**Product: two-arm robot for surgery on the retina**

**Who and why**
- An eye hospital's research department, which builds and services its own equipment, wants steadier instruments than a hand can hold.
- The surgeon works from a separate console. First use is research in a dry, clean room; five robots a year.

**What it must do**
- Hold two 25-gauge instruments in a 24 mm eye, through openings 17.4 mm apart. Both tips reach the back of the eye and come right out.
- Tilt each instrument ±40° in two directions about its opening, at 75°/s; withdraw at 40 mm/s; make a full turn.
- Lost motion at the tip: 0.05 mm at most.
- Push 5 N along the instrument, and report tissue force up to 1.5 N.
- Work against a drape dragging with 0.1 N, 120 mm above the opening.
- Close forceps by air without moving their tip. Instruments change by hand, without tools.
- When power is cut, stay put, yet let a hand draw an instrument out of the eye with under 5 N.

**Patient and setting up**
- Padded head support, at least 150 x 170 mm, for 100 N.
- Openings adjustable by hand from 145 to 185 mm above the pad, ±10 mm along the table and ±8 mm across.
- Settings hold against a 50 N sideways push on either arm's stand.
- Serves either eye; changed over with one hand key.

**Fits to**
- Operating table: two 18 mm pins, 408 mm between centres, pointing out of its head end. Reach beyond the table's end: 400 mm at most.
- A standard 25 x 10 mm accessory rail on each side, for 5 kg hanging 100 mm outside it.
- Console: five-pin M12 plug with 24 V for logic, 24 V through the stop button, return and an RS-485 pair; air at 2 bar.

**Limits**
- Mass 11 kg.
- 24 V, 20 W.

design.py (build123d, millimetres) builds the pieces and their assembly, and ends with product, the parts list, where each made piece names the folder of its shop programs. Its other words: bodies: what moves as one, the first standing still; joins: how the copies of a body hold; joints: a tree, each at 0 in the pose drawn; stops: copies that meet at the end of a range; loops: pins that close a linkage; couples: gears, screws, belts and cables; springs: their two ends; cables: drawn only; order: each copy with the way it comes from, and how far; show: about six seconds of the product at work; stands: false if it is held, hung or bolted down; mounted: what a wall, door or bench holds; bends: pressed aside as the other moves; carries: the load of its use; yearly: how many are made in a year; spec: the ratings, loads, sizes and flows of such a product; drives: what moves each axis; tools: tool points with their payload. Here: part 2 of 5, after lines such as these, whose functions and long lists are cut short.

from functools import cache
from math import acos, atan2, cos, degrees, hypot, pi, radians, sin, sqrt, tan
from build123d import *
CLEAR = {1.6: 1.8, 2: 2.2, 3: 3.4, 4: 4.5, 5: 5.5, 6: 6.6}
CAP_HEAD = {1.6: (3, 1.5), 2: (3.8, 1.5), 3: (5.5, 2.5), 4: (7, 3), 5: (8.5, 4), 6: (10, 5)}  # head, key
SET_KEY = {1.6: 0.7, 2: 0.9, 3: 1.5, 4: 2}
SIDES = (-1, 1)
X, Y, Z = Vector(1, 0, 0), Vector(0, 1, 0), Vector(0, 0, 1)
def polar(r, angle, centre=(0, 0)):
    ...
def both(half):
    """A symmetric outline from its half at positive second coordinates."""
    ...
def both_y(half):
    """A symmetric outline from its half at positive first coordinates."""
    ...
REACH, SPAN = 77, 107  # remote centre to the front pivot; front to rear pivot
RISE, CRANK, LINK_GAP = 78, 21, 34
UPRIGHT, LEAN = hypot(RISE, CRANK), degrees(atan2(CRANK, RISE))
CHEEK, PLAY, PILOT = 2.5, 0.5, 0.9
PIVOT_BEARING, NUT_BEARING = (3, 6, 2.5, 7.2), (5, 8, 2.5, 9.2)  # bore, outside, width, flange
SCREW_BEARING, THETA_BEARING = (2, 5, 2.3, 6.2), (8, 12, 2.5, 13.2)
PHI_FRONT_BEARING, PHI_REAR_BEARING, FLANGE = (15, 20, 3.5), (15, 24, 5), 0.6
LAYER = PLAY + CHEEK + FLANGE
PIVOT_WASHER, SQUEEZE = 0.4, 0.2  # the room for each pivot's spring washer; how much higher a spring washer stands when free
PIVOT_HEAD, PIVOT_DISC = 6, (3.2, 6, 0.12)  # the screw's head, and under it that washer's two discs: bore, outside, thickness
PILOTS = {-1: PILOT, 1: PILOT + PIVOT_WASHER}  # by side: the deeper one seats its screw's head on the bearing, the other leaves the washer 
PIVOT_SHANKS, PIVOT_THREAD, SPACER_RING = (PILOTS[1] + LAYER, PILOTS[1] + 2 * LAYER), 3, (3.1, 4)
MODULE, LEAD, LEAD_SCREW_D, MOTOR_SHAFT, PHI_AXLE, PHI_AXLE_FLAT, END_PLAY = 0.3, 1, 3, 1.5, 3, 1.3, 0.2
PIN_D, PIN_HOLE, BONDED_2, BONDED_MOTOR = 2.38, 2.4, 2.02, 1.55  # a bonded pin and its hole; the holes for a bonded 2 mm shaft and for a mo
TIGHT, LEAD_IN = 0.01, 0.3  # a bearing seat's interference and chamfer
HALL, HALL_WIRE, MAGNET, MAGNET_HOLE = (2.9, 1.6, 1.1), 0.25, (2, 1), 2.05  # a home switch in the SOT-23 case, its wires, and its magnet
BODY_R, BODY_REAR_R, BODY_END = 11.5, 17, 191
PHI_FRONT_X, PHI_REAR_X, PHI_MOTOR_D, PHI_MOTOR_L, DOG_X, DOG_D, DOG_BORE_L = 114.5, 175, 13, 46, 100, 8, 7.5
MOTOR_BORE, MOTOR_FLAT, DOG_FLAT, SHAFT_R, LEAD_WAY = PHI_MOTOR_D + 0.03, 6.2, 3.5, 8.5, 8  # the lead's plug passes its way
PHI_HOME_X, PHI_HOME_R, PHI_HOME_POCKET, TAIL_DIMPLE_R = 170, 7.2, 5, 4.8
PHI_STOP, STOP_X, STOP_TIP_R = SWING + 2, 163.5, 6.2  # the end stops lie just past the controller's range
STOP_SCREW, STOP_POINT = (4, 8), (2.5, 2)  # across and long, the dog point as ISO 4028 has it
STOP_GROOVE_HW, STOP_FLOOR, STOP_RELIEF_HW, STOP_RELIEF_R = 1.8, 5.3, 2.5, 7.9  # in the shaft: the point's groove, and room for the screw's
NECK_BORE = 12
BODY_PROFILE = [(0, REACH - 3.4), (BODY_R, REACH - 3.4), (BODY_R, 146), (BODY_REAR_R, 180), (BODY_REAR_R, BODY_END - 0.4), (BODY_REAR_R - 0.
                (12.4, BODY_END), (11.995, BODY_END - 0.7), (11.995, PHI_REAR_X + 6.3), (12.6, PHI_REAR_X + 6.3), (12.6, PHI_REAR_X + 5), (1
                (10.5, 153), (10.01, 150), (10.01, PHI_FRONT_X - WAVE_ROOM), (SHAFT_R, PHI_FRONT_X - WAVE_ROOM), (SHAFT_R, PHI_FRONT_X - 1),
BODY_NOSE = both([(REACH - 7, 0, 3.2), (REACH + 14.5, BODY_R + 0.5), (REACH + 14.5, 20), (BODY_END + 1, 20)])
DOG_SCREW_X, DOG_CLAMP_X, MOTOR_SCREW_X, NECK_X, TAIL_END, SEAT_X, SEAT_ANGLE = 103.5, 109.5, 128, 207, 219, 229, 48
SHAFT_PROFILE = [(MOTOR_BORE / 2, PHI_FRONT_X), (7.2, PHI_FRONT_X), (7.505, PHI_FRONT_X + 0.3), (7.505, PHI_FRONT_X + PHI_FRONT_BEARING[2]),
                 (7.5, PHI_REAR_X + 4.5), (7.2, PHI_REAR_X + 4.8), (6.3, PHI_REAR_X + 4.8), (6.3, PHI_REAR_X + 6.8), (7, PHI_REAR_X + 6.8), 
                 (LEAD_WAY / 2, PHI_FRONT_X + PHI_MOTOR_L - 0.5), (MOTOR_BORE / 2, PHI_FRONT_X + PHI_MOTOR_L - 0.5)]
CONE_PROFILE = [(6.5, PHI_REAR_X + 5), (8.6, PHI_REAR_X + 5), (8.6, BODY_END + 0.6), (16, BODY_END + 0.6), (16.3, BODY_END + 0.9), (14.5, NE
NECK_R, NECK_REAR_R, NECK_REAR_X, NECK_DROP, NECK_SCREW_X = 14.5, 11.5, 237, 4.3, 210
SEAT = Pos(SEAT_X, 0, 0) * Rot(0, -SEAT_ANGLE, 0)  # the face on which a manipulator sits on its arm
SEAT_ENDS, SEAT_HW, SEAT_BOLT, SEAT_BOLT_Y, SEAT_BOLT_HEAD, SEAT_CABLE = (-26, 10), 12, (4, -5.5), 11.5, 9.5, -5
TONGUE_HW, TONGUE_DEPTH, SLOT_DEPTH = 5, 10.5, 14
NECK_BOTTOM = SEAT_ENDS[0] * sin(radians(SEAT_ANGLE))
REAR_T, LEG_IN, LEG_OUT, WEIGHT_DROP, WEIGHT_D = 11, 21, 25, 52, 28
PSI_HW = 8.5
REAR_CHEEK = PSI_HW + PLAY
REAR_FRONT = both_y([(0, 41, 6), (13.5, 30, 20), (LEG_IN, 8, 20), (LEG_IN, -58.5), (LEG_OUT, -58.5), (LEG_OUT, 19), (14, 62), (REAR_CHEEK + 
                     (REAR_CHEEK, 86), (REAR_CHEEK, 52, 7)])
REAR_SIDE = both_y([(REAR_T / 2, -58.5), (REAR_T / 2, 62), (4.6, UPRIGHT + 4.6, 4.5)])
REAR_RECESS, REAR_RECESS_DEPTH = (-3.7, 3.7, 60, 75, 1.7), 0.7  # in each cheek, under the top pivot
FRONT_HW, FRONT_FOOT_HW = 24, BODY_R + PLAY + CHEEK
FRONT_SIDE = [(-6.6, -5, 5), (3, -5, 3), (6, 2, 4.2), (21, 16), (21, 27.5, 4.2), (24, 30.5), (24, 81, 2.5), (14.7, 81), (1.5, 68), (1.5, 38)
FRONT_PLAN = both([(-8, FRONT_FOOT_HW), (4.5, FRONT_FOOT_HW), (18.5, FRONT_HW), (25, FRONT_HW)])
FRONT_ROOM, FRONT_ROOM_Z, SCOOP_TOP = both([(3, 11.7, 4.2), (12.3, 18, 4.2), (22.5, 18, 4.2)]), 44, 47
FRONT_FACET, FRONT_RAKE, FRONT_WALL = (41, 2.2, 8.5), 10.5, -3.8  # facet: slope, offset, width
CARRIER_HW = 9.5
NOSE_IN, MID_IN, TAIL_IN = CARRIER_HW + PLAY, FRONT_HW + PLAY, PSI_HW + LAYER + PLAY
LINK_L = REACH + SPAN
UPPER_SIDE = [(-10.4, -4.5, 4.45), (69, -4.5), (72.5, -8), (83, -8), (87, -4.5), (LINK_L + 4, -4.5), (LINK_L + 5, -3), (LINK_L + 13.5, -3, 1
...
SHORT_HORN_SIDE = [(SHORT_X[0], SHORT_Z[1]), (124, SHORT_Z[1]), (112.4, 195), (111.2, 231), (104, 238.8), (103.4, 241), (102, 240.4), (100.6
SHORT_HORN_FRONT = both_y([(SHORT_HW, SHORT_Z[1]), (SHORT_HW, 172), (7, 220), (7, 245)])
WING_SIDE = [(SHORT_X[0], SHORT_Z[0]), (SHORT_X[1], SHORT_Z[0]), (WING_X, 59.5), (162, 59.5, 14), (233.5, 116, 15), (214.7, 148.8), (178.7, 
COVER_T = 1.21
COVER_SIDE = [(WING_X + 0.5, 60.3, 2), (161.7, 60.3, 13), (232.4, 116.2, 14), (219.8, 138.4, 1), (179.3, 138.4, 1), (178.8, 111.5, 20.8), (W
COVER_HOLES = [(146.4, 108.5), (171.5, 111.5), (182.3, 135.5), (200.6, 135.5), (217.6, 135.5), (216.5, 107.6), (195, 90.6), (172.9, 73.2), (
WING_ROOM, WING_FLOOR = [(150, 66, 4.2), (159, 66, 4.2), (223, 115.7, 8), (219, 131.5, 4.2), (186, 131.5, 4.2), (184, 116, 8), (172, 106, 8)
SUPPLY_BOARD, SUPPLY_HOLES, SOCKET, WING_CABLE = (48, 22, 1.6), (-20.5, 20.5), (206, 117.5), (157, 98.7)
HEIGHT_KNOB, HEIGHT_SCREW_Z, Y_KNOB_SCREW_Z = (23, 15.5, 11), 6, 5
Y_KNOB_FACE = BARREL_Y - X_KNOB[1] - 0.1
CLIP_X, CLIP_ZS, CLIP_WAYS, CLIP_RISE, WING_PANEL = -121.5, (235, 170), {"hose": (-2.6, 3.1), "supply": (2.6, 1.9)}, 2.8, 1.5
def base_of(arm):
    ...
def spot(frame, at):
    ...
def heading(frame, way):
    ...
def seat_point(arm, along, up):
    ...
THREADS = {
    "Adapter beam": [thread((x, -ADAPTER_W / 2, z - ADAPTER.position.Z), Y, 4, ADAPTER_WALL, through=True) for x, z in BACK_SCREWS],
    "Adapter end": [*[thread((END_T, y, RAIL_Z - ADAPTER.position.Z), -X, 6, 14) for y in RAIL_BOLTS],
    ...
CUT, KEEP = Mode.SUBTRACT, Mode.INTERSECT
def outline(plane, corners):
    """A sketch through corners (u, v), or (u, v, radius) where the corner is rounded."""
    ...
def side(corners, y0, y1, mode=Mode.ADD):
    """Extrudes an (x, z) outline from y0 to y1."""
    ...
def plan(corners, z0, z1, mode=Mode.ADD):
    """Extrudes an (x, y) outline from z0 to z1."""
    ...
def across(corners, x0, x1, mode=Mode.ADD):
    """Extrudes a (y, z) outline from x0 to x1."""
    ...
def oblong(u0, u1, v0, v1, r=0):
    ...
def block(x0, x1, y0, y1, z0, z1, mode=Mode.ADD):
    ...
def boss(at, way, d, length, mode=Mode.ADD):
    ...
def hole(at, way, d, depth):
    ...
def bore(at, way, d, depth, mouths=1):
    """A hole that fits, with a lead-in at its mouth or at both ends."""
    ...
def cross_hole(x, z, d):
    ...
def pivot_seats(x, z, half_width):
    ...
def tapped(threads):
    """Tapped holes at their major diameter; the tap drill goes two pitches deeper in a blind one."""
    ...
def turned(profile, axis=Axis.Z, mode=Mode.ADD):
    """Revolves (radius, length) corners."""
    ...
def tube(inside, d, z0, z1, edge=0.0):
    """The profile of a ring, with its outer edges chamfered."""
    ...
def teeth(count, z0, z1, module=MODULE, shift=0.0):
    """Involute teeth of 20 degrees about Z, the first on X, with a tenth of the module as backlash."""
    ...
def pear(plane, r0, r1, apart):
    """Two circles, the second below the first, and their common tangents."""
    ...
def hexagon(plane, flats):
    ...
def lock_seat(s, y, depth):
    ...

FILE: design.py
def make_headrest():
    inner, ceiling = REST_HW - REST_WALL, REST_Z[1] - REST_TOP_T
    with BuildPart() as p:
        plan([(-REST_HW, REST_Y[0], 5), (REST_HW, REST_Y[0], 5), (REST_HW, REST_Y[1]), (-REST_HW, REST_Y[1])], *REST_Z)
        plan(oblong(-inner, inner, REST_Y[0] + FRONT_WALL_T, REST_Y[1] + 9, 8), REST_Z[0], RIB_Z, CUT)
        for y0, y1 in ((REST_Y[0] + FRONT_WALL_T, -RIB_Y - RIB_T), (-RIB_Y, RIB_Y), (RIB_Y + RIB_T, REAR_RIB)):  # the ribs stop the Y stage
            plan(oblong(-inner, inner, y0, y1, 8), RIB_Z, ceiling, CUT)
        for s in SIDES:
            hole((s * ROD_X, ROD_ENDS[0], ROD_Z), Y, 10.1, 7)
            lock_seat(s, REST_Y[0], FRONT_WALL_T + 9)
        for x, z in REST_DOWELS:
            bore((x, REST_Y[1], z), -Y, 3.02, DOWEL_L / 2 + 1)
        tapped("Headrest")
    return p.part


def make_back_plate():
    with BuildPart() as p:
        side(oblong(-REST_HW, REST_HW, BACK_BOTTOM, REST_Z[1]), REST_Y[1], BACK_Y)
        side(oblong(-60, 60, 40, 100, 8), REST_Y[1], BACK_Y, CUT)
        side(oblong(-26, 26, 132, 160, 8), REST_Y[1], BACK_Y - 3, CUT)
        boss((0, Y_NUT_Y + 2, KNOB_Z), Y, 18, REST_Y[1] - Y_NUT_Y - 2)
        bore((0, Y_NUT_Y + 2, KNOB_Z), Y, 10, BACK_Y - Y_NUT_Y)
        for s in SIDES:
            bore((s * ROD_X, REST_Y[1], ROD_Z), Y, 10.03, ROD_ENDS[1] - REST_Y[1] + 0.6)
            lock_seat(s, REST_Y[1], BACK_Y - REST_Y[1])
            for z in CHEEK_SCREWS:
                hole((s * (REST_HW - CHEEK_T / 2), REST_Y[1], z), Y, CLEAR[3], BACK_Y - REST_Y[1])
                side(oblong(s * (REST_HW - 7), s * (REST_HW + 4), z - 3.5, z + 3.5, 3.3), BACK_Y - 3.5, BACK_Y, CUT)
        for x, z in REST_SCREWS:
            hole((x, REST_Y[1], z), Y, CLEAR[4], BACK_Y - REST_Y[1])
            hole((x, BACK_Y, z), -Y, 8, 4.5)
        for x, z in BACK_SCREWS:
            hole((x, REST_Y[1], z), Y, CLEAR[4], BACK_Y - REST_Y[1])
            hole((x, REST_Y[1], z), Y, 8, 4.7)
        for x, z in BACK_DOWELS:
            bore((x, REST_Y[1], z), Y, CROSS_PIN_HOLE, DOWEL_L / 2 + 0.6)
        tapped("Back plate")
    return p.part


def make_side_plate():
    with BuildPart() as p:
        across(CHEEK_SIDE, -CHEEK_T / 2, CHEEK_T / 2)
        across(oblong(-WINDOW_HL, WINDOW_HL, PAD_Z, BAR_Z[1] + 3, 3.3), -CHEEK_T, CHEEK_T, CUT)
        hole((-CHEEK_T, *ARM_SOCKET), X, ARM_SOCKET_D + 0.1, 2 * CHEEK_T)
        bore((0, REST_Y[1], CHEEK_DOWEL_Z), -Y, 3.02, DOWEL_L / 2 + 1)
        tapped("Side plate")
    return p.part


def make_wear_pad():
    """Brass sill that takes the lock's thrust under the X bar; its lip lies outside the side plate.

    It is bedded in epoxy last of all, pressed up against the bar with a 0.04 foil between, so that no tolerance adds to that gap."""
    with BuildPart() as p:
        side([(-CHEEK_T / 2, PAD_Z + PAD_BED), (CHEEK_T / 2, PAD_Z + PAD_BED), (CHEEK_T / 2, PAD_Z - 3), (5.2, PAD_Z - 3), (5.2, BAR_Z[0] - 0.02), (-CHEEK_T / 2, BAR_Z[0] - 0.02)], 3.5 - WINDOW_HL, WINDOW_HL - 3.5)
    return p.part


def make_pad():
    with BuildPart() as p:
        plan(oblong(5 - REST_HW, REST_HW - 5, REST_Y[0] + 1, BACK_Y - 1, 2), 0, PAD_T)
    return p.part


def make_y_stage():
    with BuildPart() as p:
        block(-STAGE_HW, STAGE_HW, -STAGE_HL, STAGE_HL, BAR_Z[0], NOSE_Z[1])
        plan(both_y([(BARREL_D / 2, NOSE_Y), (BARREL_D / 2, -STAGE_HL, 6), (ROD_X + 11, -STAGE_HL), (ROD_X + 11, STAGE_HL)]), NOSE_Z[1], 128)
        for s in SIDES:
            block(s * (ROD_X - 11), s * (ROD_X + 11), -STAGE_HL, STAGE_HL, 128, ROD_Z + 11)
            bore((s * ROD_X, -STAGE_HL, ROD_Z), Y, 12, 2 * STAGE_HL, 2)
        plan([(-STAGE_HW, NOSE_Y, 8), (STAGE_HW, NOSE_Y, 8), (STAGE_HW, -STAGE_HL), (-STAGE_HW, -STAGE_HL)], *NOSE_Z)
        side([(-52, NOSE_Z[0]), (0, 81, 6), (52, NOSE_Z[0])], NOSE_Y + 2, NOSE_Y + 8)
        boss((0, BARREL_Y, KNOB_Z), Y, BARREL_D, NOSE_Y - BARREL_Y)
        for s in SIDES:
            plan(oblong(s * 18, s * (STAGE_HW - 4), NOSE_Y + 5, -STAGE_HL - 4, 6), NOSE_Z[0] + 3, NOSE_Z[1], CUT)
            plan(oblong(s * CAM_STOP_X, s * LOCK_X, -STAGE_HL, STAGE_HL + 10, 6), 114, NOSE_Z[1], CUT)  # stops the open lock
            plan(oblong(s * 12, s * (ROD_X - 12), 4 - STAGE_HL, STAGE_HL - 4, 6), 114, 128, CUT)
        block(-STAGE_HW, STAGE_HW, -BAR_HW - 0.04, BAR_HW + 0.04, BAR_Z[0], BAR_Z[1] + 0.06, CUT)
        bore((0, BARREL_Y, KNOB_Z), Y, 17, RACK_W - BAR_HW + 2 - BARREL_Y)
        hole((0, -BAR_HW, KNOB_Z), Y, SPINDLE_BORE, STAGE_HL + BAR_HW)
        tapped("Y stage")
    return p.part


def make_stage_cover():
    with BuildPart() as p:
        plan(oblong(-STAGE_HW - 4, STAGE_HW + 4, -STAGE_HL, STAGE_HL, 3), COVER_Z, BAR_Z[0])
        for s in SIDES:
            side(oblong(s * 12, s * 58, COVER_Z + 2.5, BAR_Z[0] - 2.5, 3.3), -STAGE_HL, 1.5 - STAGE_HL, CUT)
            plan(oblong(s * 7, s * 49, 5 - STAGE_HL, STAGE_HL - 4, 6), COVER_Z, BAR_Z[0] - 4, CUT)
        for x, y in COVER_SCREWS:
            hole((x, y, COVER_Z), Z, CLEAR[4], 30)
            hole((x, y, COVER_Z), Z, 7.4, BAR_Z[0] - 5 - COVER_Z)
        hole((0, 0, COVER_Z), Z, 3.97, 30)  # the stop pin of the X bar
    return p.part


def tenon_section(play, r):
    """The octagon of a tenon, or with play that of its mortise; the two rear flanks are the same in both."""
    w, h, v = TENON_HW, TENON_HH, TENON_FLANK
    half = [(w + play, h - v - play), (w - v - play, h + play), (v - w - play, h + play), (-w - 2 * play, h - v)]
    return [(y, TENON_Z + z, r) for y, z in both(half)]


def tenon(end):
    """Reaches into one end of the X bar, with a lead-in at its tip."""
    root, way = BAR_ENDS[end], -SIDES[end]
    with BuildPart() as p:
        across(tenon_section(0, 4), root, root + way * TENON_L)
        chamfer(p.faces().sort_by(Axis((0, 0, 0), X * way))[-1].edges(), 0.8)
    add(p.part)


def make_x_bar():
    with BuildPart() as p:
        block(*BAR_ENDS, -BAR_HW, BAR_HW, BAR_Z[0] + 0.02, BAR_Z[1])
        plan(oblong(-RACK_L / 2 - 3.3, RACK_L / 2 + 3.3, -BAR_HW - 5, RACK_W - BAR_HW, 3.2), RACK_BOTTOM, BAR_Z[1], CUT)
        plan(oblong(-RACK_L / 2, RACK_L / 2, -BAR_HW - 5, RACK_W - BAR_HW + 2.5, 3.2), RACK_PITCH_Z - 2, BAR_Z[1], CUT)
        for s, end, x in zip(SIDES, BAR_ENDS, TENON_BOLTS):
            plan(oblong(s * 28, s * 79, 6 - BAR_HW, BAR_HW - 6, 6), BAR_Z[0], BAR_Z[1] - 6, CUT)
            across(tenon_section(TENON_PLAY, 3.3), end, end - s * (TENON_L + 0.5), CUT)
            hole((x, BAR_HW, TENON_Z), -Y, CLEAR[5], BAR_HW)
            hole((x, TENON_BOLT_Y, TENON_Z), Y, SEAT_BOLT_HEAD, BAR_HW)
        plan(oblong(-X_TRAVEL - 2, X_TRAVEL + 2, -4, 4, 2), BAR_Z[0], BAR_Z[0] + 5, CUT)
        tapped("X bar")
    return p.part

def make_rack():
    pitch, flank = pi * RACK_MODULE, tan(radians(20))
    with BuildPart() as p:
        block(-RACK_L / 2, RACK_L / 2, -BAR_HW + 0.2, RACK_W - BAR_HW, RACK_BOTTOM, RACK_PITCH_Z + RACK_MODULE)
        gap = [(s * (pitch / 4 + 0.02 + h * flank), RACK_PITCH_Z + h) for s, h in ((-1, 1.2 * RACK_MODULE), (-1, -1.25 * RACK_MODULE), (1, -1.25 * RACK_MODULE), (1, 1.2 * RACK_MODULE))]
        for k in range(-RACK_GAPS, RACK_GAPS + 1):
            side([(x + k * pitch, z) for x, z in gap], -BAR_HW, 0, CUT)
        for x in RACK_SCREWS:
            hole((x, -BAR_HW, RACK_BOTTOM + 3), Y, CLEAR[2], RACK_W)
            hole((x, -BAR_HW, RACK_BOTTOM + 3), Y, 4.2, 2.4)
    return p.part


def make_pinion_tube():
    """Z runs back along the table."""
    front = BARREL_Y - X_KNOB[1]
    with BuildPart() as p:
        turned([(0, front), (5.6, front), (5.99, front + 0.4), (5.99, BARREL_Y + 0.3), (8.48, BARREL_Y + 0.3), (8.48, BARREL_Y + 12), (6, BARREL_Y + 12), (6, -50), (8.48, -50), (8.48, -38), (5.5, -38), (5.5, -BAR_HW), (0, -BAR_HW)])
        teeth(RACK_PINION, -BAR_HW, RACK_W - BAR_HW, RACK_MODULE)
        hole((0, 0, front), Z, PINION_BORE, -front)
        hole((0, 0, front), Z, PINION_RELIEF[0], PINION_RELIEF[1] - front)
    return p.part


def make_x_knob():
    with BuildPart() as p:
        turned(tube(12, X_KNOB[0], 0, X_KNOB[1], 0.8))
        tapped("X knob")
    return p.part


def make_y_knob():
    with BuildPart() as p:
        turned(tube(0, Y_KNOB[0], 0, Y_KNOB[1], 1.2))
        hole((0, 0, 0), Z, SPINDLE_BORE, Y_KNOB[2])
        tapped("Y knob")
    return p.part


def make_height_knob():
    r, h = HEIGHT_KNOB[0] / 2, HEIGHT_KNOB[1]
    with BuildPart() as p:
        turned([(0, 0), (r - 0.5, 0), (r, 0.5), (r, 1.5), (r - 1.7, h / 2, 18), (r, h - 1.5), (r, h - 1), (r - 1, h), (0, h)])
        hole((0, 0, 0), Z, SPINDLE_BORE, HEIGHT_KNOB[2])
        tapped("Height knob")
    return p.part


def spindle(name, start, flat, groove):
    """An adjusting screw along Z: a stem with a sunk flat for the knob's set screw, a groove for its clip, and M6 at the far end."""
    r, (t,) = SPINDLE_D / 2, THREADS[name]
    end, run = t["from"][2], t["to"][2] - 1.5
    with BuildPart() as p:
        turned([(0, start), (r - 0.4, start), (r, start + 0.4), (r, groove), (2.5, groove), (2.5, groove + 0.8), (r, groove + 0.8), (r, run), (3, run), (3, end - 0.6), (2.4, end), (0, end)])
        block(-r, r, KNOB_FLAT, r, flat - KNOB_FLAT_L / 2, flat + KNOB_FLAT_L / 2, CUT)
    return p.part


def make_y_screw():
    return spindle("Y screw", Y_SCREW_ENDS[0], Y_KNOB_FACE - Y_KNOB_SCREW_Z, STAGE_HL)


def make_column_screw():
    return spindle("Column screw", BAR_Z[0] - 10.6, BAR_Z[0] - HEIGHT_SCREW_Z, COLUMN_Z[0])


def make_arm_screw():
    return spindle("Arm screw", SHORT_Z[0] - 10.6, SHORT_Z[0] - HEIGHT_SCREW_Z, SHELF_Z)


def make_screw_nut():
    with BuildPart() as p:
        turned([(0, 0), (6.25, 0), (6.25, 2), (5.02, 2), (5.02, NUT_L - 0.6), (4.7, NUT_L), (0, NUT_L)])
        tapped("Screw nut")
    return p.part


def make_lever():
    with BuildPart() as p:
        extrude(pear(Plane.XZ, LEVER_R, LEVER_TIP_R, LEVER_L), LEVER_T)
        fillet(p.faces().sort_by(Axis.Y)[0].edges(), 2.5)
        bore((0, 0, 0), -Y, 8, 7.5)
        tapped("Lever")
    return p.part


def make_hub_plate():
    with BuildPart() as p:
        boss((0, 0, 0), Z, 2 * HUB_PLATE_R, HUB_PLATE_T)
        for angle in EAR_ANGLES:
            extrude(pear(Plane.XY.rotated((0, 0, angle + 90)), 7, EAR_R, EAR_REACH), HUB_PLATE_T, dir=Z)
        hole((0, 0, 0), Z, 8.4, HUB_PLATE_T)
        for x, y in LEVER_SCREWS:
            hole((x, y, 0), Z, CLEAR[2], HUB_PLATE_T)
    return p.part


def make_lock_shaft():
    r, start, end = LOCK_D / 2, LEVER_Y - 7.3, LOCK_CLIP_Y + 2.5
    with BuildPart() as p:
        turned([(0, start), (r - 0.4, start), (r, start + 0.4), (r, LOCK_CLIP_Y), (3, LOCK_CLIP_Y), (3, LOCK_CLIP_Y + 0.8), (r, LOCK_CLIP_Y + 0.8), (r, end - 0.4), (r - 0.4, end), (0, end)])
        block(-r, r, -r, -LOCK_FLAT, start, LEVER_Y - 0.8, CUT)  # for the lever's set screw
        hole((-r, 0, 0), X, CROSS_PIN_HOLE, LOCK_D)
    return p.part


def make_lock_cam():
    """A toggle, drawn as its toe meets the X bar. Pushed on until its flank lies on the side plate, 4 degrees past centre,
    it bends its shaft by 0.7 and jams the bar on the wear pad."""
    with BuildPart() as p:
        with BuildSketch(Plane.XZ):
            with Locations(polar(CAM_L / 2, -90 - CAM_TILT)):
                SlotCenterToCenter(CAM_L, 2 * CAM_HW, rotation=90 - CAM_TILT)
            with Locations(Rot(0, 0, -CAM_TILT - CAM_OVER) * Pos(REST_HW - CHEEK_T - LOCK_X, -CAM_L / 2)):
                Rectangle(2 * CAM_HW, 2 * CAM_L, align=(Align.MIN, Align.CENTER), mode=CUT)
            Circle(CAM_HUB_R)
        extrude(amount=CAM_W / 2, both=True)
        cross_hole(0, 0, 8)
        hole((-CAM_HUB_R, 0, 0), X, CROSS_PIN_HOLE, 2 * CAM_HUB_R)
    return p.part


# ---- Arms

def make_foot_tongue():
    """Bolted and dowelled into the column's foot, it is the tall arm's tenon."""
    with BuildPart() as p:
        plan(both([(FOOT_TONGUE[0], TENON_HW, 4.2), (BAR_ENDS[0], TENON_HW)]), BAR_Z[0] + 0.2, FOOT_TONGUE[1])
        tenon(0)
        for x, z in FOOT_DOWELS:
            bore((x, TENON_HW, z), -Y, FOOT_DOWEL_HOLE, 2 * TENON_HW)
        tapped("Foot tongue")
    return p.part


def make_column_foot():
    x0, x1, slot = COLUMN_X[0], BAR_ENDS[0], TENON_HW + 0.02
    with BuildPart() as p:
        side([(x0, COLUMN_Z[0]), (x0, 96), (x0 + 5, BAR_Z[0]), (x1, BAR_Z[0]), (x1, COLUMN_Z[0])], -COLUMN_HW, COLUMN_HW)
        plan(both([(x0, COLUMN_HW - 2), (x0 + 2, COLUMN_HW), (x1, COLUMN_HW)]), BAR_Z[0], COLUMN_Z[0], KEEP)
        plan(both([(FOOT_TONGUE[0] - 0.3, slot, 4.1), (x1 - 1, slot), (x1 + 1, slot + 2)]), BAR_Z[0], COLUMN_Z[0], CUT)
        hole((TALL_AXIS, 0, BAR_Z[0]), Z, SPINDLE_BORE, 40)
        for s, (d, depth) in zip(SIDES, COLUMN_ROD_HOLES.values()):
            bore((TALL_AXIS, s * TALL_RODS, COLUMN_Z[0]), -Z, d, depth)
        hole((FOOT_BOLT[0], -COLUMN_HW, FOOT_BOLT[1]), Y, CLEAR[6], COLUMN_HW)
        hole((FOOT_BOLT[0], -COLUMN_HW, FOOT_BOLT[1]), Y, 11.5, 6)
        for x, z in FOOT_DOWELS:
            bore((x, COLUMN_HW, z), -Y, FOOT_DOWEL_HOLE, COLUMN_HW)
        for x, z, d in FOOT_DIMPLES:
            hole((x, -COLUMN_HW, z), Y, d, 3)
    return p.part


def make_column():
    x0, x1 = COLUMN_X
    with BuildPart() as p:
        plan(both([(x0, COLUMN_HW - 2), (x0 + 2, COLUMN_HW), (x1 - 2, COLUMN_HW), (x1, COLUMN_HW - 2)]), *COLUMN_Z)
        hole((TALL_AXIS, 0, COLUMN_Z[1]), -Z, 16, COLUMN_Z[1] - COLUMN_ROOM)
        hole((TALL_AXIS, 0, COLUMN_Z[0]), Z, CLEAR[6], 30)  # the floor round it meets the lock nut at full lift
        hole((TALL_AXIS, 0, COLUMN_Z[0]), Z, 10, NUT_L + 4)
        hole((TALL_AXIS, 0, COLUMN_Z[0]), Z, 13, 5)
        for s in SIDES:
            bore((TALL_AXIS, s * TALL_RODS, COLUMN_Z[0]), Z, BALL_BUSH[1] - 0.02, BUSH_ZS[0] + BALL_BUSH[2])  # the press sets the bushes' preload
            hole((TALL_AXIS, s * TALL_RODS, COLUMN_Z[0]), Z, BALL_BUSH[0] + 1, COLUMN_ROD_L - COLUMN_ROD_SEAT + 2)
            hole((x1 - 7, s * 8, COLUMN_Z[1]), -Z, 11, 120)
        tapped("Column")
    return p.part


def seat(arm, half_width):
    """Chamfers an arm's head, and cuts the slot and the bolt hole for the neck's tongue."""
    frame = base_of(arm) * SEAT
    section = Plane(spot(frame, (-40, 0, 0)), x_dir=heading(frame, Y), z_dir=heading(frame, X))
    for s in SIDES:
        extrude(outline(section, [(s * SEAT_HW, 0), (s * half_width, -8), (s * (half_width + 1), -8), (s * (half_width + 1), 1), (s * SEAT_HW, 1)]), 70, dir=heading(frame, X), mode=CUT)
    extrude(outline(section, oblong(-TONGUE_HW - 0.03, TONGUE_HW + 0.03, -SLOT_DEPTH, 1)), 70, dir=heading(frame, X), mode=CUT)
    x, z = seat_point(arm, *SEAT_BOLT)
    hole((x, -half_width, z), Y, CLEAR[5], half_width)
    hole((x, -half_width, z), Y, SEAT_BOLT_HEAD, half_width - SEAT_BOLT_Y)


def make_tall_head():
    """The C that clears the counterweight, with its horn."""
    x0, z0 = COLUMN_X[0], COLUMN_Z[1]
    with BuildPart() as p:
        side(HORN_SIDE, -COLUMN_HW, COLUMN_HW)
        across(both_y([(COLUMN_HW, z0), (COLUMN_HW, z0 + 1), HORN_BASE, HORN_TIP, (HORN_TIP[0], 340)]), x0, 0, KEEP)
        side([*C_OUTSIDE, (*seat_point(TALL, SEAT_ENDS[1], -13), 8), (*seat_point(TALL, SEAT_ENDS[1], 0), 1), seat_point(TALL, SEAT_ENDS[0], 0), *C_INSIDE], -HEAD_HW, HEAD_HW)
        loft([outline(Plane.XY.offset(z), both([(x0 - run, HEAD_HW), (x0, HEAD_HW + run * 0.8), (x0 + 1, HEAD_HW)])) for z, run in ((z0, 11), (z0 + 34, 0.5))], ruled=True)
        seat(TALL, HEAD_HW)
        for x, y in HEAD_BOLTS:
            hole((x, y, z0), Z, CLEAR[3], 8)
            hole((x, y, z0 + 4), Z, 6, 28)
    return p.part


def weight_room(up_to):
    """Scoops out what the short arm's counterweight sweeps through, up to that x."""
    with BuildPart() as room:
        with Locations(base_of(SHORT) * Pos(LINK_L, 0, 0) * Rot(0, -SEAT_ANGLE, 0)):
            Sphere(WEIGHT_SWEEP)
        block(up_to, 260, -80, 80, 100, 260, CUT)
    add(room.part, mode=CUT)


def make_arm_post():
    """Plugs into the X bar, and carries the short arm's guide blocks and, on its shelf, the height screw."""
    with BuildPart() as p:
        across(both_y([(POST_HW, SHORT_Z[0]), (POST_HW, POST_TOP, 2)]), *POST_X)
        block(POST_X[0], SHORT_X[0], -POST_HW, POST_HW, SHORT_Z[0], BAR_Z[0], CUT)  # clears the wear pad's lip
        block(POST_X[1], SHELF[0], -SHELF[1], SHELF[1], SHORT_Z[0], SHELF_Z)
        tenon(1)
        hole((SHORT_AXIS, 0, SHORT_Z[0]), Z, SPINDLE_BORE, SHELF_Z - SHORT_Z[0])
        bore((POST_X[0], 0, ARM_STOP_Z), X, 3.97, POST_X[1] - POST_X[0])
        for s in SIDES:
            (y0, z0), (_, z1) = ARM_BLOCK_SCREWS[0], ARM_BLOCK_SCREWS[-1]
            across(oblong(s * (SHORT_RAILS + y0 - 3.5), s * (POST_HW + 4), z0 - 3.5, z1 + 3.5, 3.3), POST_X[0], POST_SEAT, CUT)  # for the screws' heads
            for y, z in ARM_BLOCK_SCREWS:
                hole((POST_X[1], s * SHORT_RAILS + y, z), -X, CLEAR[3], POST_X[1] - POST_X[0])
        tapped("Arm post")
    return p.part


def make_short_arm():
    x0, x1 = SHORT_X
    below, top, rib_x, rail, groove = SHORT_Z[0] - 5, POST_TOP + 0.6, POST_X[1] + 0.3, ARM_RAIL[0] / 2, ARM_BLOCK[0] / 2 + 0.3
    with BuildPart() as p:
        side(WING_SIDE, -SHORT_HW, SHORT_HW)
        plan(both([(x0, SHORT_HW), (x1, SHORT_HW), (WING_X, WING_HW), (240, WING_HW)]), 0, 200, KEEP)
        block(x0, HORN_LUG[0], 0.05 - HORN_GAP, HORN_GAP - 0.05, SHORT_Z[1], HORN_LUG[1])
        weight_room(WING_X + 8)
        across(oblong(-SHORT_RAILS - groove, SHORT_RAILS + groove, below, top, 2.1), x0, rib_x, CUT)  # for the post
        for s in SIDES:  # for the blocks; the rails' seats, and room for their corners
            y = s * SHORT_RAILS
            across(oblong(y - groove, y + groove, below, top, 2.1), x0, POST_X[1] + ARM_BLOCK[1] + 0.4, CUT)
            across(oblong(y - s * (rail + ARM_RAIL_PLAY), y + s * rail, below, ARM_RAIL_TOP - 2, 2.1), x0, ARM_RAIL_X, CUT)
            across(oblong(y - rail - 1.5, y + rail + 1.5, ARM_RAIL_TOP - 7, ARM_RAIL_TOP + 0.6, 2.1), x0, ARM_RAIL_X, CUT)
        across(oblong(-SHELF[1] - 3.5, SHELF[1] + 3.5, below, ARM_NUT_Z + 2, 3.3), x0, SHELF[0] + 0.5, CUT)
        across(oblong(-4, 4, ARM_STOP_Z - SHORT_LIFT - 2, ARM_STOP_Z + 2, 2.1), x0, rib_x + 2, CUT)  # its ends stop the lift
        bore((SHORT_AXIS, 0, ARM_NUT_Z + 2), Z, 10, NUT_L - 1.4)
        hole((SHORT_AXIS, 0, ARM_NUT_Z), Z, CLEAR[6], NUT_L + SHORT_LIFT + 1.5)
        side(WING_ROOM, -WING_HW, WING_FLOOR, CUT)
        seat(SHORT, WING_HW)
        hole((seat_point(SHORT, SEAT_CABLE, 0)[0], 0, 126), Z, LEAD_WAY, 12)
        hole((SOCKET[0], 0, SOCKET[1]), Y, 16.5, WING_HW)
        hole((WING_CABLE[0], 0, WING_CABLE[1]), Y, 9, WING_HW)
        hole((WING_CABLE[0], WING_FLOOR + WING_PANEL, WING_CABLE[1]), Y, 13.5, WING_HW)
        tapped("Short arm")
    return p.part


def make_short_horn():
    with BuildPart() as p:
        side(SHORT_HORN_SIDE, -SHORT_HW, SHORT_HW)
        across(SHORT_HORN_FRONT, 90, 130, KEEP)
        weight_room(WING_X)
        block(90, 130, -HORN_GAP, HORN_GAP, SHORT_Z[1], HORN_LUG[1] + 0.2, CUT)
        cross_hole(*HORN_BOLT, CLEAR[3])
        for s in SIDES:
            hole((HORN_BOLT[0], s * SHORT_HW, HORN_BOLT[1]), -s * Y, 6, 2.4)
    return p.part


def make_side_cover():
    with BuildPart() as p:
        plan(COVER_SIDE, 0, COVER_T)
        for x, z in COVER_HOLES:
            hole((x, z, 0), Z, CLEAR[1.6], COVER_T)
    return p.part


# ---- Phi joint

def make_neck():
    sections = [outline(Plane.YZ.offset(x), [(-r, -30), (r, -30), (r, top, r - 0.01), (-r, top, r - 0.01)]) for x, r, top in ((NECK_X, NECK_R, NECK_R), (NECK_REAR_X, NECK_REAR_R, NECK_REAR_R - NECK_DROP))]
    on_seat = lambda along, up: (spot(SEAT, (along, 0, up)).X, spot(SEAT, (along, 0, up)).Z)
    with BuildPart() as p:
        loft(sections, ruled=True)
        side([(NECK_X, NECK_BOTTOM), on_seat(SEAT_ENDS[0], 0), on_seat(25, 0), (NECK_X, 20)], -20, 20, KEEP)
        side([on_seat(SEAT_ENDS[0], 0), on_seat(SEAT_ENDS[0] + 9, -TONGUE_DEPTH), on_seat(SEAT_ENDS[1] - 0.5, -TONGUE_DEPTH), on_seat(SEAT_ENDS[1] - 0.5, 0)], -TONGUE_HW, TONGUE_HW)
        bore((NECK_X, 0, 0), X, NECK_BORE, TAIL_END + 1 - NECK_X)
        hole((NECK_X, 0, 0), X, LEAD_WAY + 1, 19)  # the motor's cable way
        hole(spot(SEAT, (SEAT_CABLE, 0, -TONGUE_DEPTH)), heading(SEAT, Z), LEAD_WAY, TONGUE_DEPTH + 5.5)
        tapped("Neck")
    return p.part


def make_neck_cone():
    with BuildPart() as p:
        turned(CONE_PROFILE, Axis.X)
        tapped("Neck cone")
    return p.part


def make_phi_shaft():
    """The body's stop screw runs in the groove underneath, whose ends stop Phi."""
    with BuildPart() as p:
        turned(SHAFT_PROFILE, Axis.X)
        turned(tube(2 * STOP_RELIEF_R, 2 * BODY_R, STOP_X - STOP_RELIEF_HW, STOP_X + STOP_RELIEF_HW), Axis.X, CUT)
        for end in (0, *SIDES):
            floor = Plane.XY.rotated((end * PHI_STOP, 0, 0)).offset(-STOP_FLOOR)
            run = [s * (STOP_POINT[0] / 2 if s == end else BODY_R) for s in SIDES]
            extrude(outline(floor, oblong(STOP_X - STOP_GROOVE_HW, STOP_X + STOP_GROOVE_HW, *run, STOP_GROOVE_HW - 0.01)), SHAFT_R, dir=-floor.z_dir, mode=CUT)
        hole((NECK_SCREW_X, 0, -TAIL_DIMPLE_R), -Z, 3.1, 2)  # the neck's set screw stands in it as a key
        hole((PHI_HOME_X - 0.8, 0, -PHI_HOME_R), -Z, PHI_HOME_POCKET, 2)
        hole((PHI_HOME_X - 2.2, 0, -PHI_HOME_R), Z, 1.2, PHI_HOME_R)
        tapped("Phi shaft")
    return p.part


def make_drive_dog():
    with BuildPart() as p:
        turned(tube(0, DOG_D - 0.04, DOG_X, PHI_FRONT_X - 1.5, 0.5), Axis.X)
        hole((PHI_FRONT_X - 1.5, 0, 0), -X, PHI_AXLE + 0.02, DOG_BORE_L)
        block(DOG_SCREW_X - KNOB_FLAT_L / 2, DOG_SCREW_X + KNOB_FLAT_L / 2, -DOG_D, DOG_D, -DOG_D, -DOG_FLAT, CUT)
        tapped("Drive dog")
    return p.part


def pivot_pilots(x, z, half_width):
    for s in SIDES:
        hole((x, s * half_width, z), -s * Y, PIVOT_BEARING[0], PILOTS[s])


def make_phi_body():
    with BuildPart() as p:
        turned(BODY_PROFILE, Axis.X)
        side(BODY_NOSE, -20, 20, KEEP)
        pivot_pilots(REACH, 0, BODY_R)
        pivot_pilots(LINK_L, 0, BODY_REAR_R)
        hole((PHI_HOME_X, 0, 0), -Z, MAGNET_HOLE, BODY_REAR_R)
        tapped("Phi body")
    return p.part


# ---- Linkage

def make_rear_upright():
    with BuildPart() as p:
        across(REAR_FRONT, -REAR_T / 2, REAR_T / 2)
        side(REAR_SIDE, -LEG_OUT, LEG_OUT, KEEP)
        pivot_seats(0, 0, BODY_REAR_R + 2 * LAYER - FLANGE)
        pivot_seats(0, UPRIGHT, REAR_CHEEK + CHEEK)
        cross_hole(0, -WEIGHT_DROP, CLEAR[3])
        for s in SIDES:
            hole((0, s * LEG_OUT, 0), -s * Y, 9, LEG_OUT - BODY_REAR_R - 2 * LAYER + FLANGE)
            hole((0, s * LEG_OUT, -WEIGHT_DROP), -s * Y, 6.5, 1.5)
            side(oblong(*REAR_RECESS), s * (REAR_CHEEK + CHEEK - REAR_RECESS_DEPTH), s * LEG_OUT, CUT)
    return p.part


def make_front_upright():
    slope, offset, width = FRONT_FACET
    along = Vector(cos(radians(slope)), 0, sin(radians(slope)))
    with BuildPart() as p:
        side(FRONT_SIDE, -FRONT_HW, FRONT_HW)
        plan(FRONT_PLAN, -10, 90, KEEP)
        extrude(outline(Plane(X * offset, x_dir=Y, z_dir=along), both_y([(FRONT_FOOT_HW, -20), (FRONT_FOOT_HW, 0), (FRONT_HW + 2, width * 1.2), (FRONT_HW + 2, 90)])), 100, dir=along, both=True, mode=KEEP)
        floor = Plane(X * FRONT_WALL, x_dir=Y, z_dir=(cos(radians(FRONT_RAKE)), 0, -sin(radians(FRONT_RAKE))))
        extrude(outline(floor, both_y([(BODY_R + PLAY, -12), (BODY_R + PLAY, SCOOP_TOP, BODY_R)])), 35, dir=floor.z_dir, mode=CUT)  # room for the body's nose
        plan(FRONT_ROOM, FRONT_ROOM_Z, 90, CUT)
        pivot_seats(0, 0, FRONT_FOOT_HW)
        pivot_pilots(CRANK, RISE, FRONT_HW)
        pivot_pilots(CRANK, RISE - LINK_GAP, FRONT_HW)
        tapped("Front upright")
    return p.part

def make_upper_link():
    """Two side beams under a thin deck, as light as the counterweight asks."""
    with BuildPart() as p:
        side(UPPER_SIDE, -30, 30)
        plan(UPPER_PLAN, -10, 10, KEEP)
        plan(UPPER_ROOM, -10, UPPER_RIB_Z, CUT)
        for corners, ceiling in UPPER_BAYS:
            plan(corners, -10, ceiling, CUT)
        boss((BOARD_HOLES[0], 0, UPPER_RIB_Z), Z, 5, BOARD_SEATS[0] - UPPER_RIB_Z)
        for x0, x1 in UPPER_WINDOWS:
            plan(oblong(x0, x1, -DECK_WINDOW_HW, DECK_WINDOW_HW, 2.5), 0, 10, CUT)
        plan(both([(-12, NOSE_IN), (UPPER_FORKS[0], NOSE_IN, 2.5)]), -10, 10, CUT)
        plan(both([(UPPER_FORKS[1], TAIL_IN, 2.5), (LINK_L + 20, TAIL_IN)]), -10, 10, CUT)
        hole((BOARD_HOLES[1], 0, BOARD_SEATS[1]), Z, 5.5, 3)
        for x, inside in ((0, NOSE_IN), (REACH, MID_IN), (LINK_L, TAIL_IN)):
            pivot_seats(x, 0, inside + CHEEK)
        tapped("Upper link")
    return p.part


def make_lower_link():
    with BuildPart() as p:
        side(LOWER_SIDE, -35, 35)
        plan(LOWER_PLAN, -5, 5, KEEP)
        for corners in LOWER_ROOMS:
            plan(corners, -5, 5, CUT)
        for x, inside in ((0, NOSE_IN), (REACH, LOWER_IN)):
            pivot_seats(x, 0, inside + CHEEK)
    return p.part


def make_strut():
    with BuildPart() as p:
        side(STRUT_SIDE, -30, 30)
        plan(STRUT_PLAN, -5, 5, KEEP)
        plan(STRUT_ROOM, -5, 5, CUT)
        pivot_seats(0, 0, MID_IN + CHEEK)
        tapped("Strut")
    return p.part


def pivot_screw(shank):
    """The shoulder bottoms in the inner member's pilot; the head's step bears on the inner ring only."""
    tip, r = -shank - PIVOT_THREAD, PIVOT_HEAD / 2
    with BuildPart() as p:
        turned([(0, tip), (0.75, tip), (1, tip + 0.25), (1, -shank - 0.8), (0.75, -shank - 0.8), (0.75, -shank), (1.35, -shank), (1.495, 0.15 - shank), (1.495, 0), (1.95, 0), (1.95, 0.2), (r, 0.2), (r, 1.1), (r - 0.3, 1.4), (0, 1.4)])
        block(-r - 1, r + 1, -0.5, 0.5, 0.8, 2, CUT)
    return p.part


def make_pivot_screw():
    return pivot_screw(PIVOT_SHANKS[0])


def make_long_pivot_screw():
    return pivot_screw(PIVOT_SHANKS[1])


def make_pivot_spacer():
    with BuildPart() as p:
        turned(tube(*SPACER_RING, 0, LAYER - PIVOT_BEARING[2]))
    return p.part


# ---- Psi drive

def make_psi_housing():
    x0, x1, h = PSI_BLOCK
    with BuildPart() as p:
        extrude(pear(Plane.YZ.offset(PSI_PLATE), *CAP_R, PSI_DROP), x1 - PSI_PLATE)
        block(x0, x1, -PSI_HW, PSI_HW, -30, 30, KEEP)
        across(oblong(-PSI_HW, PSI_HW, -h, h, 1.5), x0, x1)
        bore((x0, 0, 0), X, NUT_BEARING[1] - TIGHT, x1 - x0, 2)
        for y, z in CAP_SCREWS:
            hole((PSI_PLATE, y, z), X, CLEAR[1.6], x1 - PSI_PLATE)
        pivot_pilots(0, 0, PSI_HW)
        tapped("Psi housing")
    return p.part


def make_gear_cap():
    with BuildPart() as p:
        extrude(pear(Plane.YZ.offset(CAP_ENDS[0]), *CAP_R, PSI_DROP), CAP_ENDS[1] - CAP_ENDS[0])
        for z, d in zip((0, -PSI_DROP), GEAR_ROOMS):
            hole((CAP_ENDS[0], 0, z), X, d, 6)
        hole((CAP_ENDS[0], 0, 0), X, 7, 10)
        tapped("Gear cap")
    return p.part


def make_tail_tube():
    with BuildPart() as p:
        turned(TUBE_PROFILE, Axis.X)
    return p.part


def make_nut_gear():
    with BuildPart() as p:
        teeth(NUT_TEETH, *PSI_GEARS)
        turned(tube(0, 6.1, PSI_BLOCK[1] + FLANGE, PSI_GEARS[0]))
        hole((0, 0, 0), Z, NUT_BEARING[0] + 0.02, 20)
    return p.part


def spur_gear(count, z0, z1, inside):
    with BuildPart() as p:
        teeth(count, z0, z1)
        hole((0, 0, z0), Z, inside, z1 - z0)
    return p.part


def make_psi_pinion():
    return spur_gear(PINION_TEETH, *PSI_GEARS, BONDED_MOTOR)


def make_cable_bracket():
    y, r, t = TAIL_IN + CHEEK, BRACKET_R, BRACKET_T
    with BuildPart() as p:
        across(both_y([(y + t, BRACKET_Z, r + t), (y + t, BRACKET_Z + r + t), (y, BRACKET_Z + r + t), (y, BRACKET_Z + t, r)]), *BRIDGE)
        side(BRACKET_WING, y, y + t)
        side(BRACKET_WING, -y - t, -y)
        for x in BRACKET_HOLES:
            cross_hole(x, 0, CLEAR[1.6])
    return p.part


# ---- Carrier

def make_carrier():
    half, floor, z0, z1 = CHANNEL
    with BuildPart() as p:
        side(CARRIER_SIDE, -CARRIER_HW, CARRIER_HW)
        for s in SIDES:
            block(STEP_X, 40, s * STEP_HW, s * 12, 20, 130, CUT)
        across(oblong(-half, half, z0, SLIDER_ENDS[0], 2), CARRIER_X[0] - 3, 21, CUT)
        across(oblong(-half, half, z0 + 6, z1, 3.4), CARRIER_X[0], CHANNEL_RIB[0], CUT)
        for w, start, end in [(half, z0 + 6, CHANNEL_RIB[1]), (half, CHANNEL_RIB[2], z1), *CHANNEL_BAYS]:
            across(oblong(-w, w, start, end, 3.4), CARRIER_X[0], floor, CUT)
        for x, y in (Z_SCREW, THETA_SHAFT):
            bore((x, y, FOOT_TOP), -Z, SCREW_BEARING[1] - TIGHT, 10)
        pivot_pilots(CRANK, RISE, CARRIER_HW)
        pivot_pilots(CRANK, RISE - LINK_GAP, CARRIER_HW)
        for z in RAIL_DOWELS:
            hole((CARRIER_X[0], RAIL_Y, z), X, RAIL_DOWEL + 0.02, 4)
        for x, y in HEAD_SCREWS:
            hole((x, y, CARRIER_TOP), -Z, HEAD_DOWEL, DOWEL_SEAT)
        hole((CARRIER_X[1], 0, Z_HOME_WAY), -X, 2.5, 2)
        tapped("Carrier")
    return p.part


def make_bearing_plate():
    with BuildPart() as p:
        plan(HEAD_PLAN, CARRIER_TOP, PLATE_TOP)
        plan(PLATE_POCKET, CARRIER_TOP + 0.8, PLATE_TOP, CUT)
        for x, y in (Z_SCREW, THETA_SHAFT):
            bore((x, y, CARRIER_TOP), Z, SCREW_BEARING[1] - TIGHT, 10)
        for x, y in HEAD_SCREWS:
            bore((x, y, CARRIER_TOP), Z, HEAD_DOWEL, 10)
        tapped("Bearing plate")
    return p.part


def make_gear_housing():
    with BuildPart() as p:
        plan(HEAD_PLAN, PLATE_TOP, HOUSING_TOP)
        boss((*THETA_SHAFT, HOUSING_TOP), Z, 8.2, BOSS_TOP - HOUSING_TOP)
        plan(oblong(3.2, 6.6, -3.5, 3.5), LUG_Z, HOUSING_TOP - 2)
        hole((*THETA_SHAFT, THETA_SEAT), Z, 6.2, 10)
        for (x, y), d, top in ((Z_SCREW, HOUSING_ROOMS[0], GEAR_ROOM), (Z_MOTOR, HOUSING_ROOMS[0], HOUSING_ROOM), (THETA_SHAFT, HOUSING_ROOMS[1], HOUSING_ROOM)):
            hole((x, y, PLATE_TOP), Z, d, top - PLATE_TOP)
        hole((*Z_SCREW, PLATE_TOP), Z, HOUSING_ROOMS[1], HOUSING_ROOM - PLATE_TOP)
        for x, y in HEAD_SCREWS:
            hole((x, y, PLATE_TOP), Z, CLEAR[2], 20)
            hole((x, y, PLATE_TOP), Z, HEAD_DOWEL, DOWEL_SEAT)
            hole((x, y, HOUSING_TOP), -Z, 4.2, DOWEL_SEAT)
        hole((*AIR_TOP, AIR_Z - 1), Z, 1.5, 5)  # the air passes from the rear fitting to the top one
        tapped("Gear housing")
    return p.part


def ring_dowel(inside, d, length):
    with BuildPart() as p:
        turned(tube(inside, d - 0.01, 0, length, 0.1))
    return p.part


def make_head_dowel():
    """Round each head screw, it sets carrier, bearing plate and gear housing on one another, and so the gears' centres."""
    return ring_dowel(2.1, HEAD_DOWEL, PLATE_TOP - CARRIER_TOP + 2 * DOWEL_SEAT - 0.1)


def make_carriage_dowel():
    """Round each carriage screw, it sets the needle's axis along the guide."""
    return ring_dowel(1.7, CARRIAGE_DOWEL, 2 * DOWEL_SEAT - 0.1)


def make_z_gear():
    """Its hub holds the upper bearing's inner ring against the screw's shoulder."""
    with BuildPart() as p:
        teeth(Z_TEETH, *Z_GEARS)
        turned(tube(0, Z_HUB_D, CARRIER_TOP - FLANGE + SCREW_BEARING[2], Z_GEARS[0]))
        hole((0, 0, CARRIER_TOP), Z, BONDED_2, 10)
    return p.part


def make_z_pinion():
    return spur_gear(Z_TEETH, *Z_GEARS, BONDED_MOTOR)


def make_pinion_wire():
    """A long pinion, along which the carriage's idler slides."""
    z0, z1 = FOOT_TOP + FLANGE, CARRIER_TOP - FLANGE - END_PLAY
    with BuildPart() as p:
        turned([(0, z0 - 3), (0.8, z0 - 3), (0.998, z0 - 2.7), (0.998, z0), (1.4, z0), (1.4, z1), (0.998, z1), (0.998, WIRE_TOP - 0.3), (0.8, WIRE_TOP), (0, WIRE_TOP)])
        teeth(WIRE_TEETH, *WIRE_TEETH_ENDS, shift=WIRE_SHIFT)
    return p.part


def make_shaft_coupling():
    with BuildPart() as p:
        turned(tube(BONDED_MOTOR, 5.5, PLATE_TOP + 0.3, HOUSING_ROOM - 0.7, 0.2))
        hole((0, 0, PLATE_TOP), Z, BONDED_2, WIRE_TOP + END_PLAY - PLATE_TOP)
        tapped("Shaft coupling")
    return p.part


def make_instrument_holder():
    with BuildPart() as p:
        plan(HOLDER_PLAN, *HOLDER_ENDS)
        for corners in HOLDER_CUTS:
            side(corners, -12, 12, CUT)
        cross_hole(*HOLDER_SCREW, CLEAR[1.6])
    return p.part


def make_bumper():
    """Its slanted edges meet the upper link just past the end of Psi."""
    with BuildPart() as p:
        side(BUMPER_SIDE, -BUMPER_HW, BUMPER_HW)
        block(20, CARRIER_X[1], -STEP_HW - 0.05, STEP_HW + 0.05, 90, 115, CUT)
        hole((CARRIER_X[1], 0, BUMPER_SCREW_Z), X, CLEAR[1.6], 5)
        hole((BUMPER_SEAT, 0, BUMPER_SCREW_Z), X, 3.4, 5)
    return p.part


def headed_pin(head, height, length):
    with BuildPart() as p:
        turned([(0, -length), (1, -length), (PIN_D / 2, 0.3 - length), (PIN_D / 2, 0), (head / 2, 0), (head / 2, height - 0.3), (head / 2 - 0.3, height), (0, height)])
    return p.part


# ---- Carriage, Theta module and instrument

def make_carriage():
    with BuildPart() as p:
        boss((0, 0, RING_ENDS[0]), Z, 2 * RING_R, RING_ENDS[1] - RING_ENDS[0])
        block(0, CARRIAGE_X, -CARRIAGE_HW, CARRIAGE_HW, *RING_ENDS)
        block(CARRIAGE_X, SLIDER_X[0], -CARRIAGE_HW, CARRIAGE_HW, *SLIDER_ENDS)
        block(CARRIAGE_X - HALL[1], CARRIAGE_X, -CARRIAGE_HW, CARRIAGE_HW, RING_ENDS[1], THETA_HOME[2])  # for the home switch
        side(CARRIAGE_WINDOW, -10, 10, CUT)  # a lightening window
        bore((0, 0, RING_ENDS[0]), Z, THETA_BEARING[1] - TIGHT, RING_ENDS[1] - RING_ENDS[0], 2)
        for (x, y), d in ((Z_SCREW, 3.6), (THETA_SHAFT, 4.9)):
            hole((x, y, RING_ENDS[0]), Z, d, 30)
        hole((*IDLER, RING_ENDS[0]), Z, PIN_HOLE, 3.5)
        for z in CARRIAGE_SCREWS:
            hole((CARRIAGE_X, CARRIAGE_SCREW_Y, z), X, CLEAR[1.6], 10)
            hole((SLIDER_X[0], CARRIAGE_SCREW_Y, z), -X, CARRIAGE_DOWEL, DOWEL_SEAT)
    return p.part


def make_nut_leaf():
    """Spring leaf: stiff along the screw, soft across it."""
    z0, z1 = CARRIAGE_SCREWS[1], NUT_SCREW_Z
    with BuildPart() as p:
        plan(both_y([(2.3, z0 - 2.3, 1), (2.3, z0 + 2.1), (1, z0 + 3), (1, z1 - 3), (2.3, z1 - 2.1), (2.3, z1 + 2.3, 1)]), 0, LEAF_T)
        for z in (z0, z1):
            hole((0, z, 0), Z, CLEAR[1.6], LEAF_T)
    return p.part


def make_idler():
    return spur_gear(IDLER_TEETH, *IDLER_ENDS, IDLER_BORE)


def make_idler_pin():
    return headed_pin(3.4, 0.7, 5.4)


def make_theta_spindle():
    with BuildPart() as p:
        turned(SPINDLE_PROFILE)
        turned(tube(12, 16, *THETA_GEAR), mode=CUT)
        teeth(THETA_TEETH, *THETA_GEAR)
        hole((0, 0, 40), Z, 2 * SPINDLE_PROFILE[0][0], 20)
    return p.part


def make_spindle_nut():
    z = RING_ENDS[1] + FLANGE
    with BuildPart() as p:
        turned([(0, z), (4.6, z), (4.6, z + 0.2), (7.6, z + 0.2), (7.6, SPINDLE_TOP - 0.3), (7.3, SPINDLE_TOP), (0, SPINDLE_TOP)])
        for s in SIDES:
            hole((s * SPANNER_R, 0, z), Z, 1.2, 2)  # for a pin spanner
        hole((0, -SPANNER_R, z), Z, MAGNET_HOLE, 2)
        tapped("Spindle nut")
    return p.part


def make_clamp_sleeve():
    with BuildPart() as p:
        turned(SLEEVE_PROFILE)
        tapped("Clamp sleeve")
    return p.part


def make_clamp_collet():
    """Its four fingers, 2.9 N/mm each, open by 0.43 over the shank, with 0.8 of room. They take the instrument at about 4.5 N, draw it into
    the sleeve's taper, and release it at about 8 N"""
    with BuildPart() as p:
        turned(COLLET_PROFILE)
        for x, y in ((COLLET_SLIT / 2, FINGER_ROOM), (FINGER_ROOM, COLLET_SLIT / 2)):
            block(-x, x, -y, y, 20, FINGER_ROOT, CUT)
    return p.part


def make_instrument_body():
    with BuildPart() as p:
        turned(INSTRUMENT_PROFILE)
        across(oblong(-KEYWAY[0] / 2, KEYWAY[0] / 2, CONE_Z, KEYWAY[2], KEYWAY[0] / 2 - 0.01), KEYWAY[1], 4, CUT)
        hole((0, 0, VENT_Z), Y, 1, 8)  # vents the room under the piston, so that no air goes down the needle
    return p.part


def make_piston():
    z0, z1 = PISTON_ENDS
    with BuildPart() as p:
        turned([(0, z0), (4.95, z0), (4.95, z0 + 0.7), (4.15, z0 + 0.7), (4.15, z1 - 0.7), (4.95, z1 - 0.7), (4.95, z1), (0, z1)])
        hole((0, 0, z0), Z, *ROD_SEAT)
    return p.part


def make_instrument_cap():
    with BuildPart() as p:
        turned(CAP_PROFILE)
        hole((*SIDE_PORT, CAP_TOP), -Z, 1.2, SIDE_PORT_DEPTH)  # blind: the second port serves other instruments
    return p.part


# ---- Circuit boards

def make_link_board():
    x0, x1, half, t = LINK_BOARD
    with BuildPart() as p:
        plan(oblong(x0, x1, -half, half), 0, t)
        for x in BOARD_HOLES:
            hole((x, 0, 0), Z, CLEAR[2], t)
    return p.part


def make_head_board():
    w, h, t = HEAD_BOARD
    with BuildPart() as p:
        plan(oblong(-w / 2, w / 2, -h / 2, h / 2), 0, t)
        hole((0, HEAD_BOARD_HOLE, 0), Z, CLEAR[1.6], t)
    return p.part


def make_supply_board():
    w, h, t = SUPPLY_BOARD
    with BuildPart() as p:
        plan(oblong(-w / 2, w / 2, -h / 2, h / 2), 0, t)
        for x in SUPPLY_HOLES:
            hole((x, 0, 0), Z, CLEAR[2], t)
    return p.part


# ---- Bought parts

@cache
def make_cap_screw(d, length):
    head, key = CAP_HEAD[d]
    with BuildPart() as p:
        turned([(0, -length), (0.38 * d, -length), (d / 2, 0.12 * d - length), (d / 2, 0), (head / 2, 0), (head / 2, 0.9 * d), (head / 2 - 0.08 * d, d), (0, d)])
        extrude(hexagon(Plane.XY.offset(d), key), -0.55 * d, mode=CUT)
    return p.part


def make_set_screw(d, length):
    with BuildPart() as p:
        turned([(0, -length), (0.38 * d, -length), (d / 2, 0.12 * d - length), (d / 2, 0), (0, 0)])
        extrude(hexagon(Plane.XY, SET_KEY[d]), -0.39 * length, mode=CUT)
    return p.part


def make_stop_screw():
    (d, length), (point, point_l) = STOP_SCREW, STOP_POINT
    with BuildPart() as p:
        add(make_set_screw(d, length - point_l))
        boss((0, 0, -length), Z, point, point_l)
    return p.part


def make_ring(inside, d, length, edge=0.0):
    """Spacers, bushes, washers; without a bore, pins and rods."""
    with BuildPart() as p:
        turned(tube(inside, d, 0, length, edge))
    return p.part


def make_inner_ring(inside, d, width, flange=None):
    """With the row of balls, drawn as a band."""
    r, shoulder, balls, edge = inside / 2, inside / 2 + 0.16 * (d - inside), inside / 2 + 0.31 * (d - inside), 0.15
    with BuildPart() as p:
        turned([(r, edge), (r + edge, 0), (shoulder, 0), (shoulder, 0.3 * width), (balls, 0.3 * width), (balls, 0.7 * width), (shoulder, 0.7 * width), (shoulder, width), (r + edge, width), (r, width - edge)])
    return p.part


def make_outer_ring(inside, d, width, flange=None):
    """The flange, if any, lies at z = 0."""
    with BuildPart() as p:
        turned(tube(inside + 0.32 * (d - inside) + 0.1, d, 0, width, 0.15))
        hole((0, 0, 0.3 * width - 0.03), Z, inside + 0.62 * (d - inside) + 0.06, 0.4 * width + 0.06)
        if flange:
            turned(tube(d - 0.4, flange, 0, FLANGE))
        for z in (0, width - 0.1):
            hole((0, 0, z), Z, inside + 0.72 * (d - inside), 0.1)
    return p.part


def make_grommet(inside, groove, d, panel, lip):
    """The panel's middle lies on z = 0."""
    t, end = panel / 2, panel / 2 + lip
    with BuildPart() as p:
        turned([(inside / 2, -end), (d / 2, -end, 0.4 * lip), (d / 2, -t), (groove / 2, -t), (groove / 2, t), (d / 2, t), (d / 2, end, 0.4 * lip), (inside / 2, end)])
    return p.part


def make_e_clip(groove, d):
    with BuildPart() as p:
        turned(tube(groove, d, 0, 0.7))
        plan(both([(0, 0.42 * groove), (0.45 * groove, 0.42 * groove), (d / 2, 0.23 * d)]), 0, 1, CUT)
    return p.part


def make_circlip():
    """A spiral ring: it has no lugs, so the neck cone's nose passes it."""
    with BuildPart() as p:
        turned(tube(20.8, 25.2, 0, 1.2))
        block(0, 15, -2.5, 2.5, 0, 2, CUT)
    return p.part


def make_pivot_washer():
    """Two disc springs, rim to rim, drawn at their free height. In the stiff forks that carry the linkage they press with 11 N,
    three times the most that its weight puts on one pivot; flattened, they bear only 780 MPa."""
    (inside, d, t), h = PIVOT_DISC, PIVOT_WASHER + SQUEEZE
    with BuildPart() as p:
        turned([(inside / 2, 0), (d / 2, h / 2 - t), (d / 2, h / 2 + t), (inside / 2, h), (inside / 2, h - t), (d / 2 - 0.1, h / 2), (inside / 2, t)])
    return p.part


def make_lock_nut():
    with BuildPart() as p:
        extrude(hexagon(Plane.XY, 10), 5.2)
        turned([(0, 5.2), (4.7, 5.2), (4, 7), (0, 7)])
        hole((0, 0, 0), Z, 6, 7)
    return p.part


def make_thumb_screw():
    with BuildPart() as p:
        turned([(0, -16), (3, -16), (3, 0), (5, 0), (5, 7), (9, 8), (9, ADAPTER_Z - 1, 2.5), (0, ADAPTER_Z - 1)])
    return p.part

def make_motor(d, length, nose, shaft=MOTOR_SHAFT):
    """The can stands on z = 0; its threaded nose points down."""
    with BuildPart() as p:
        turned(tube(0, d, 0, length))
        if nose:
            boss((0, 0, 0), -Z, nose, 2.5)
        hole((0, 0, 2), -Z, shaft + 0.04, 5)
    return p.part
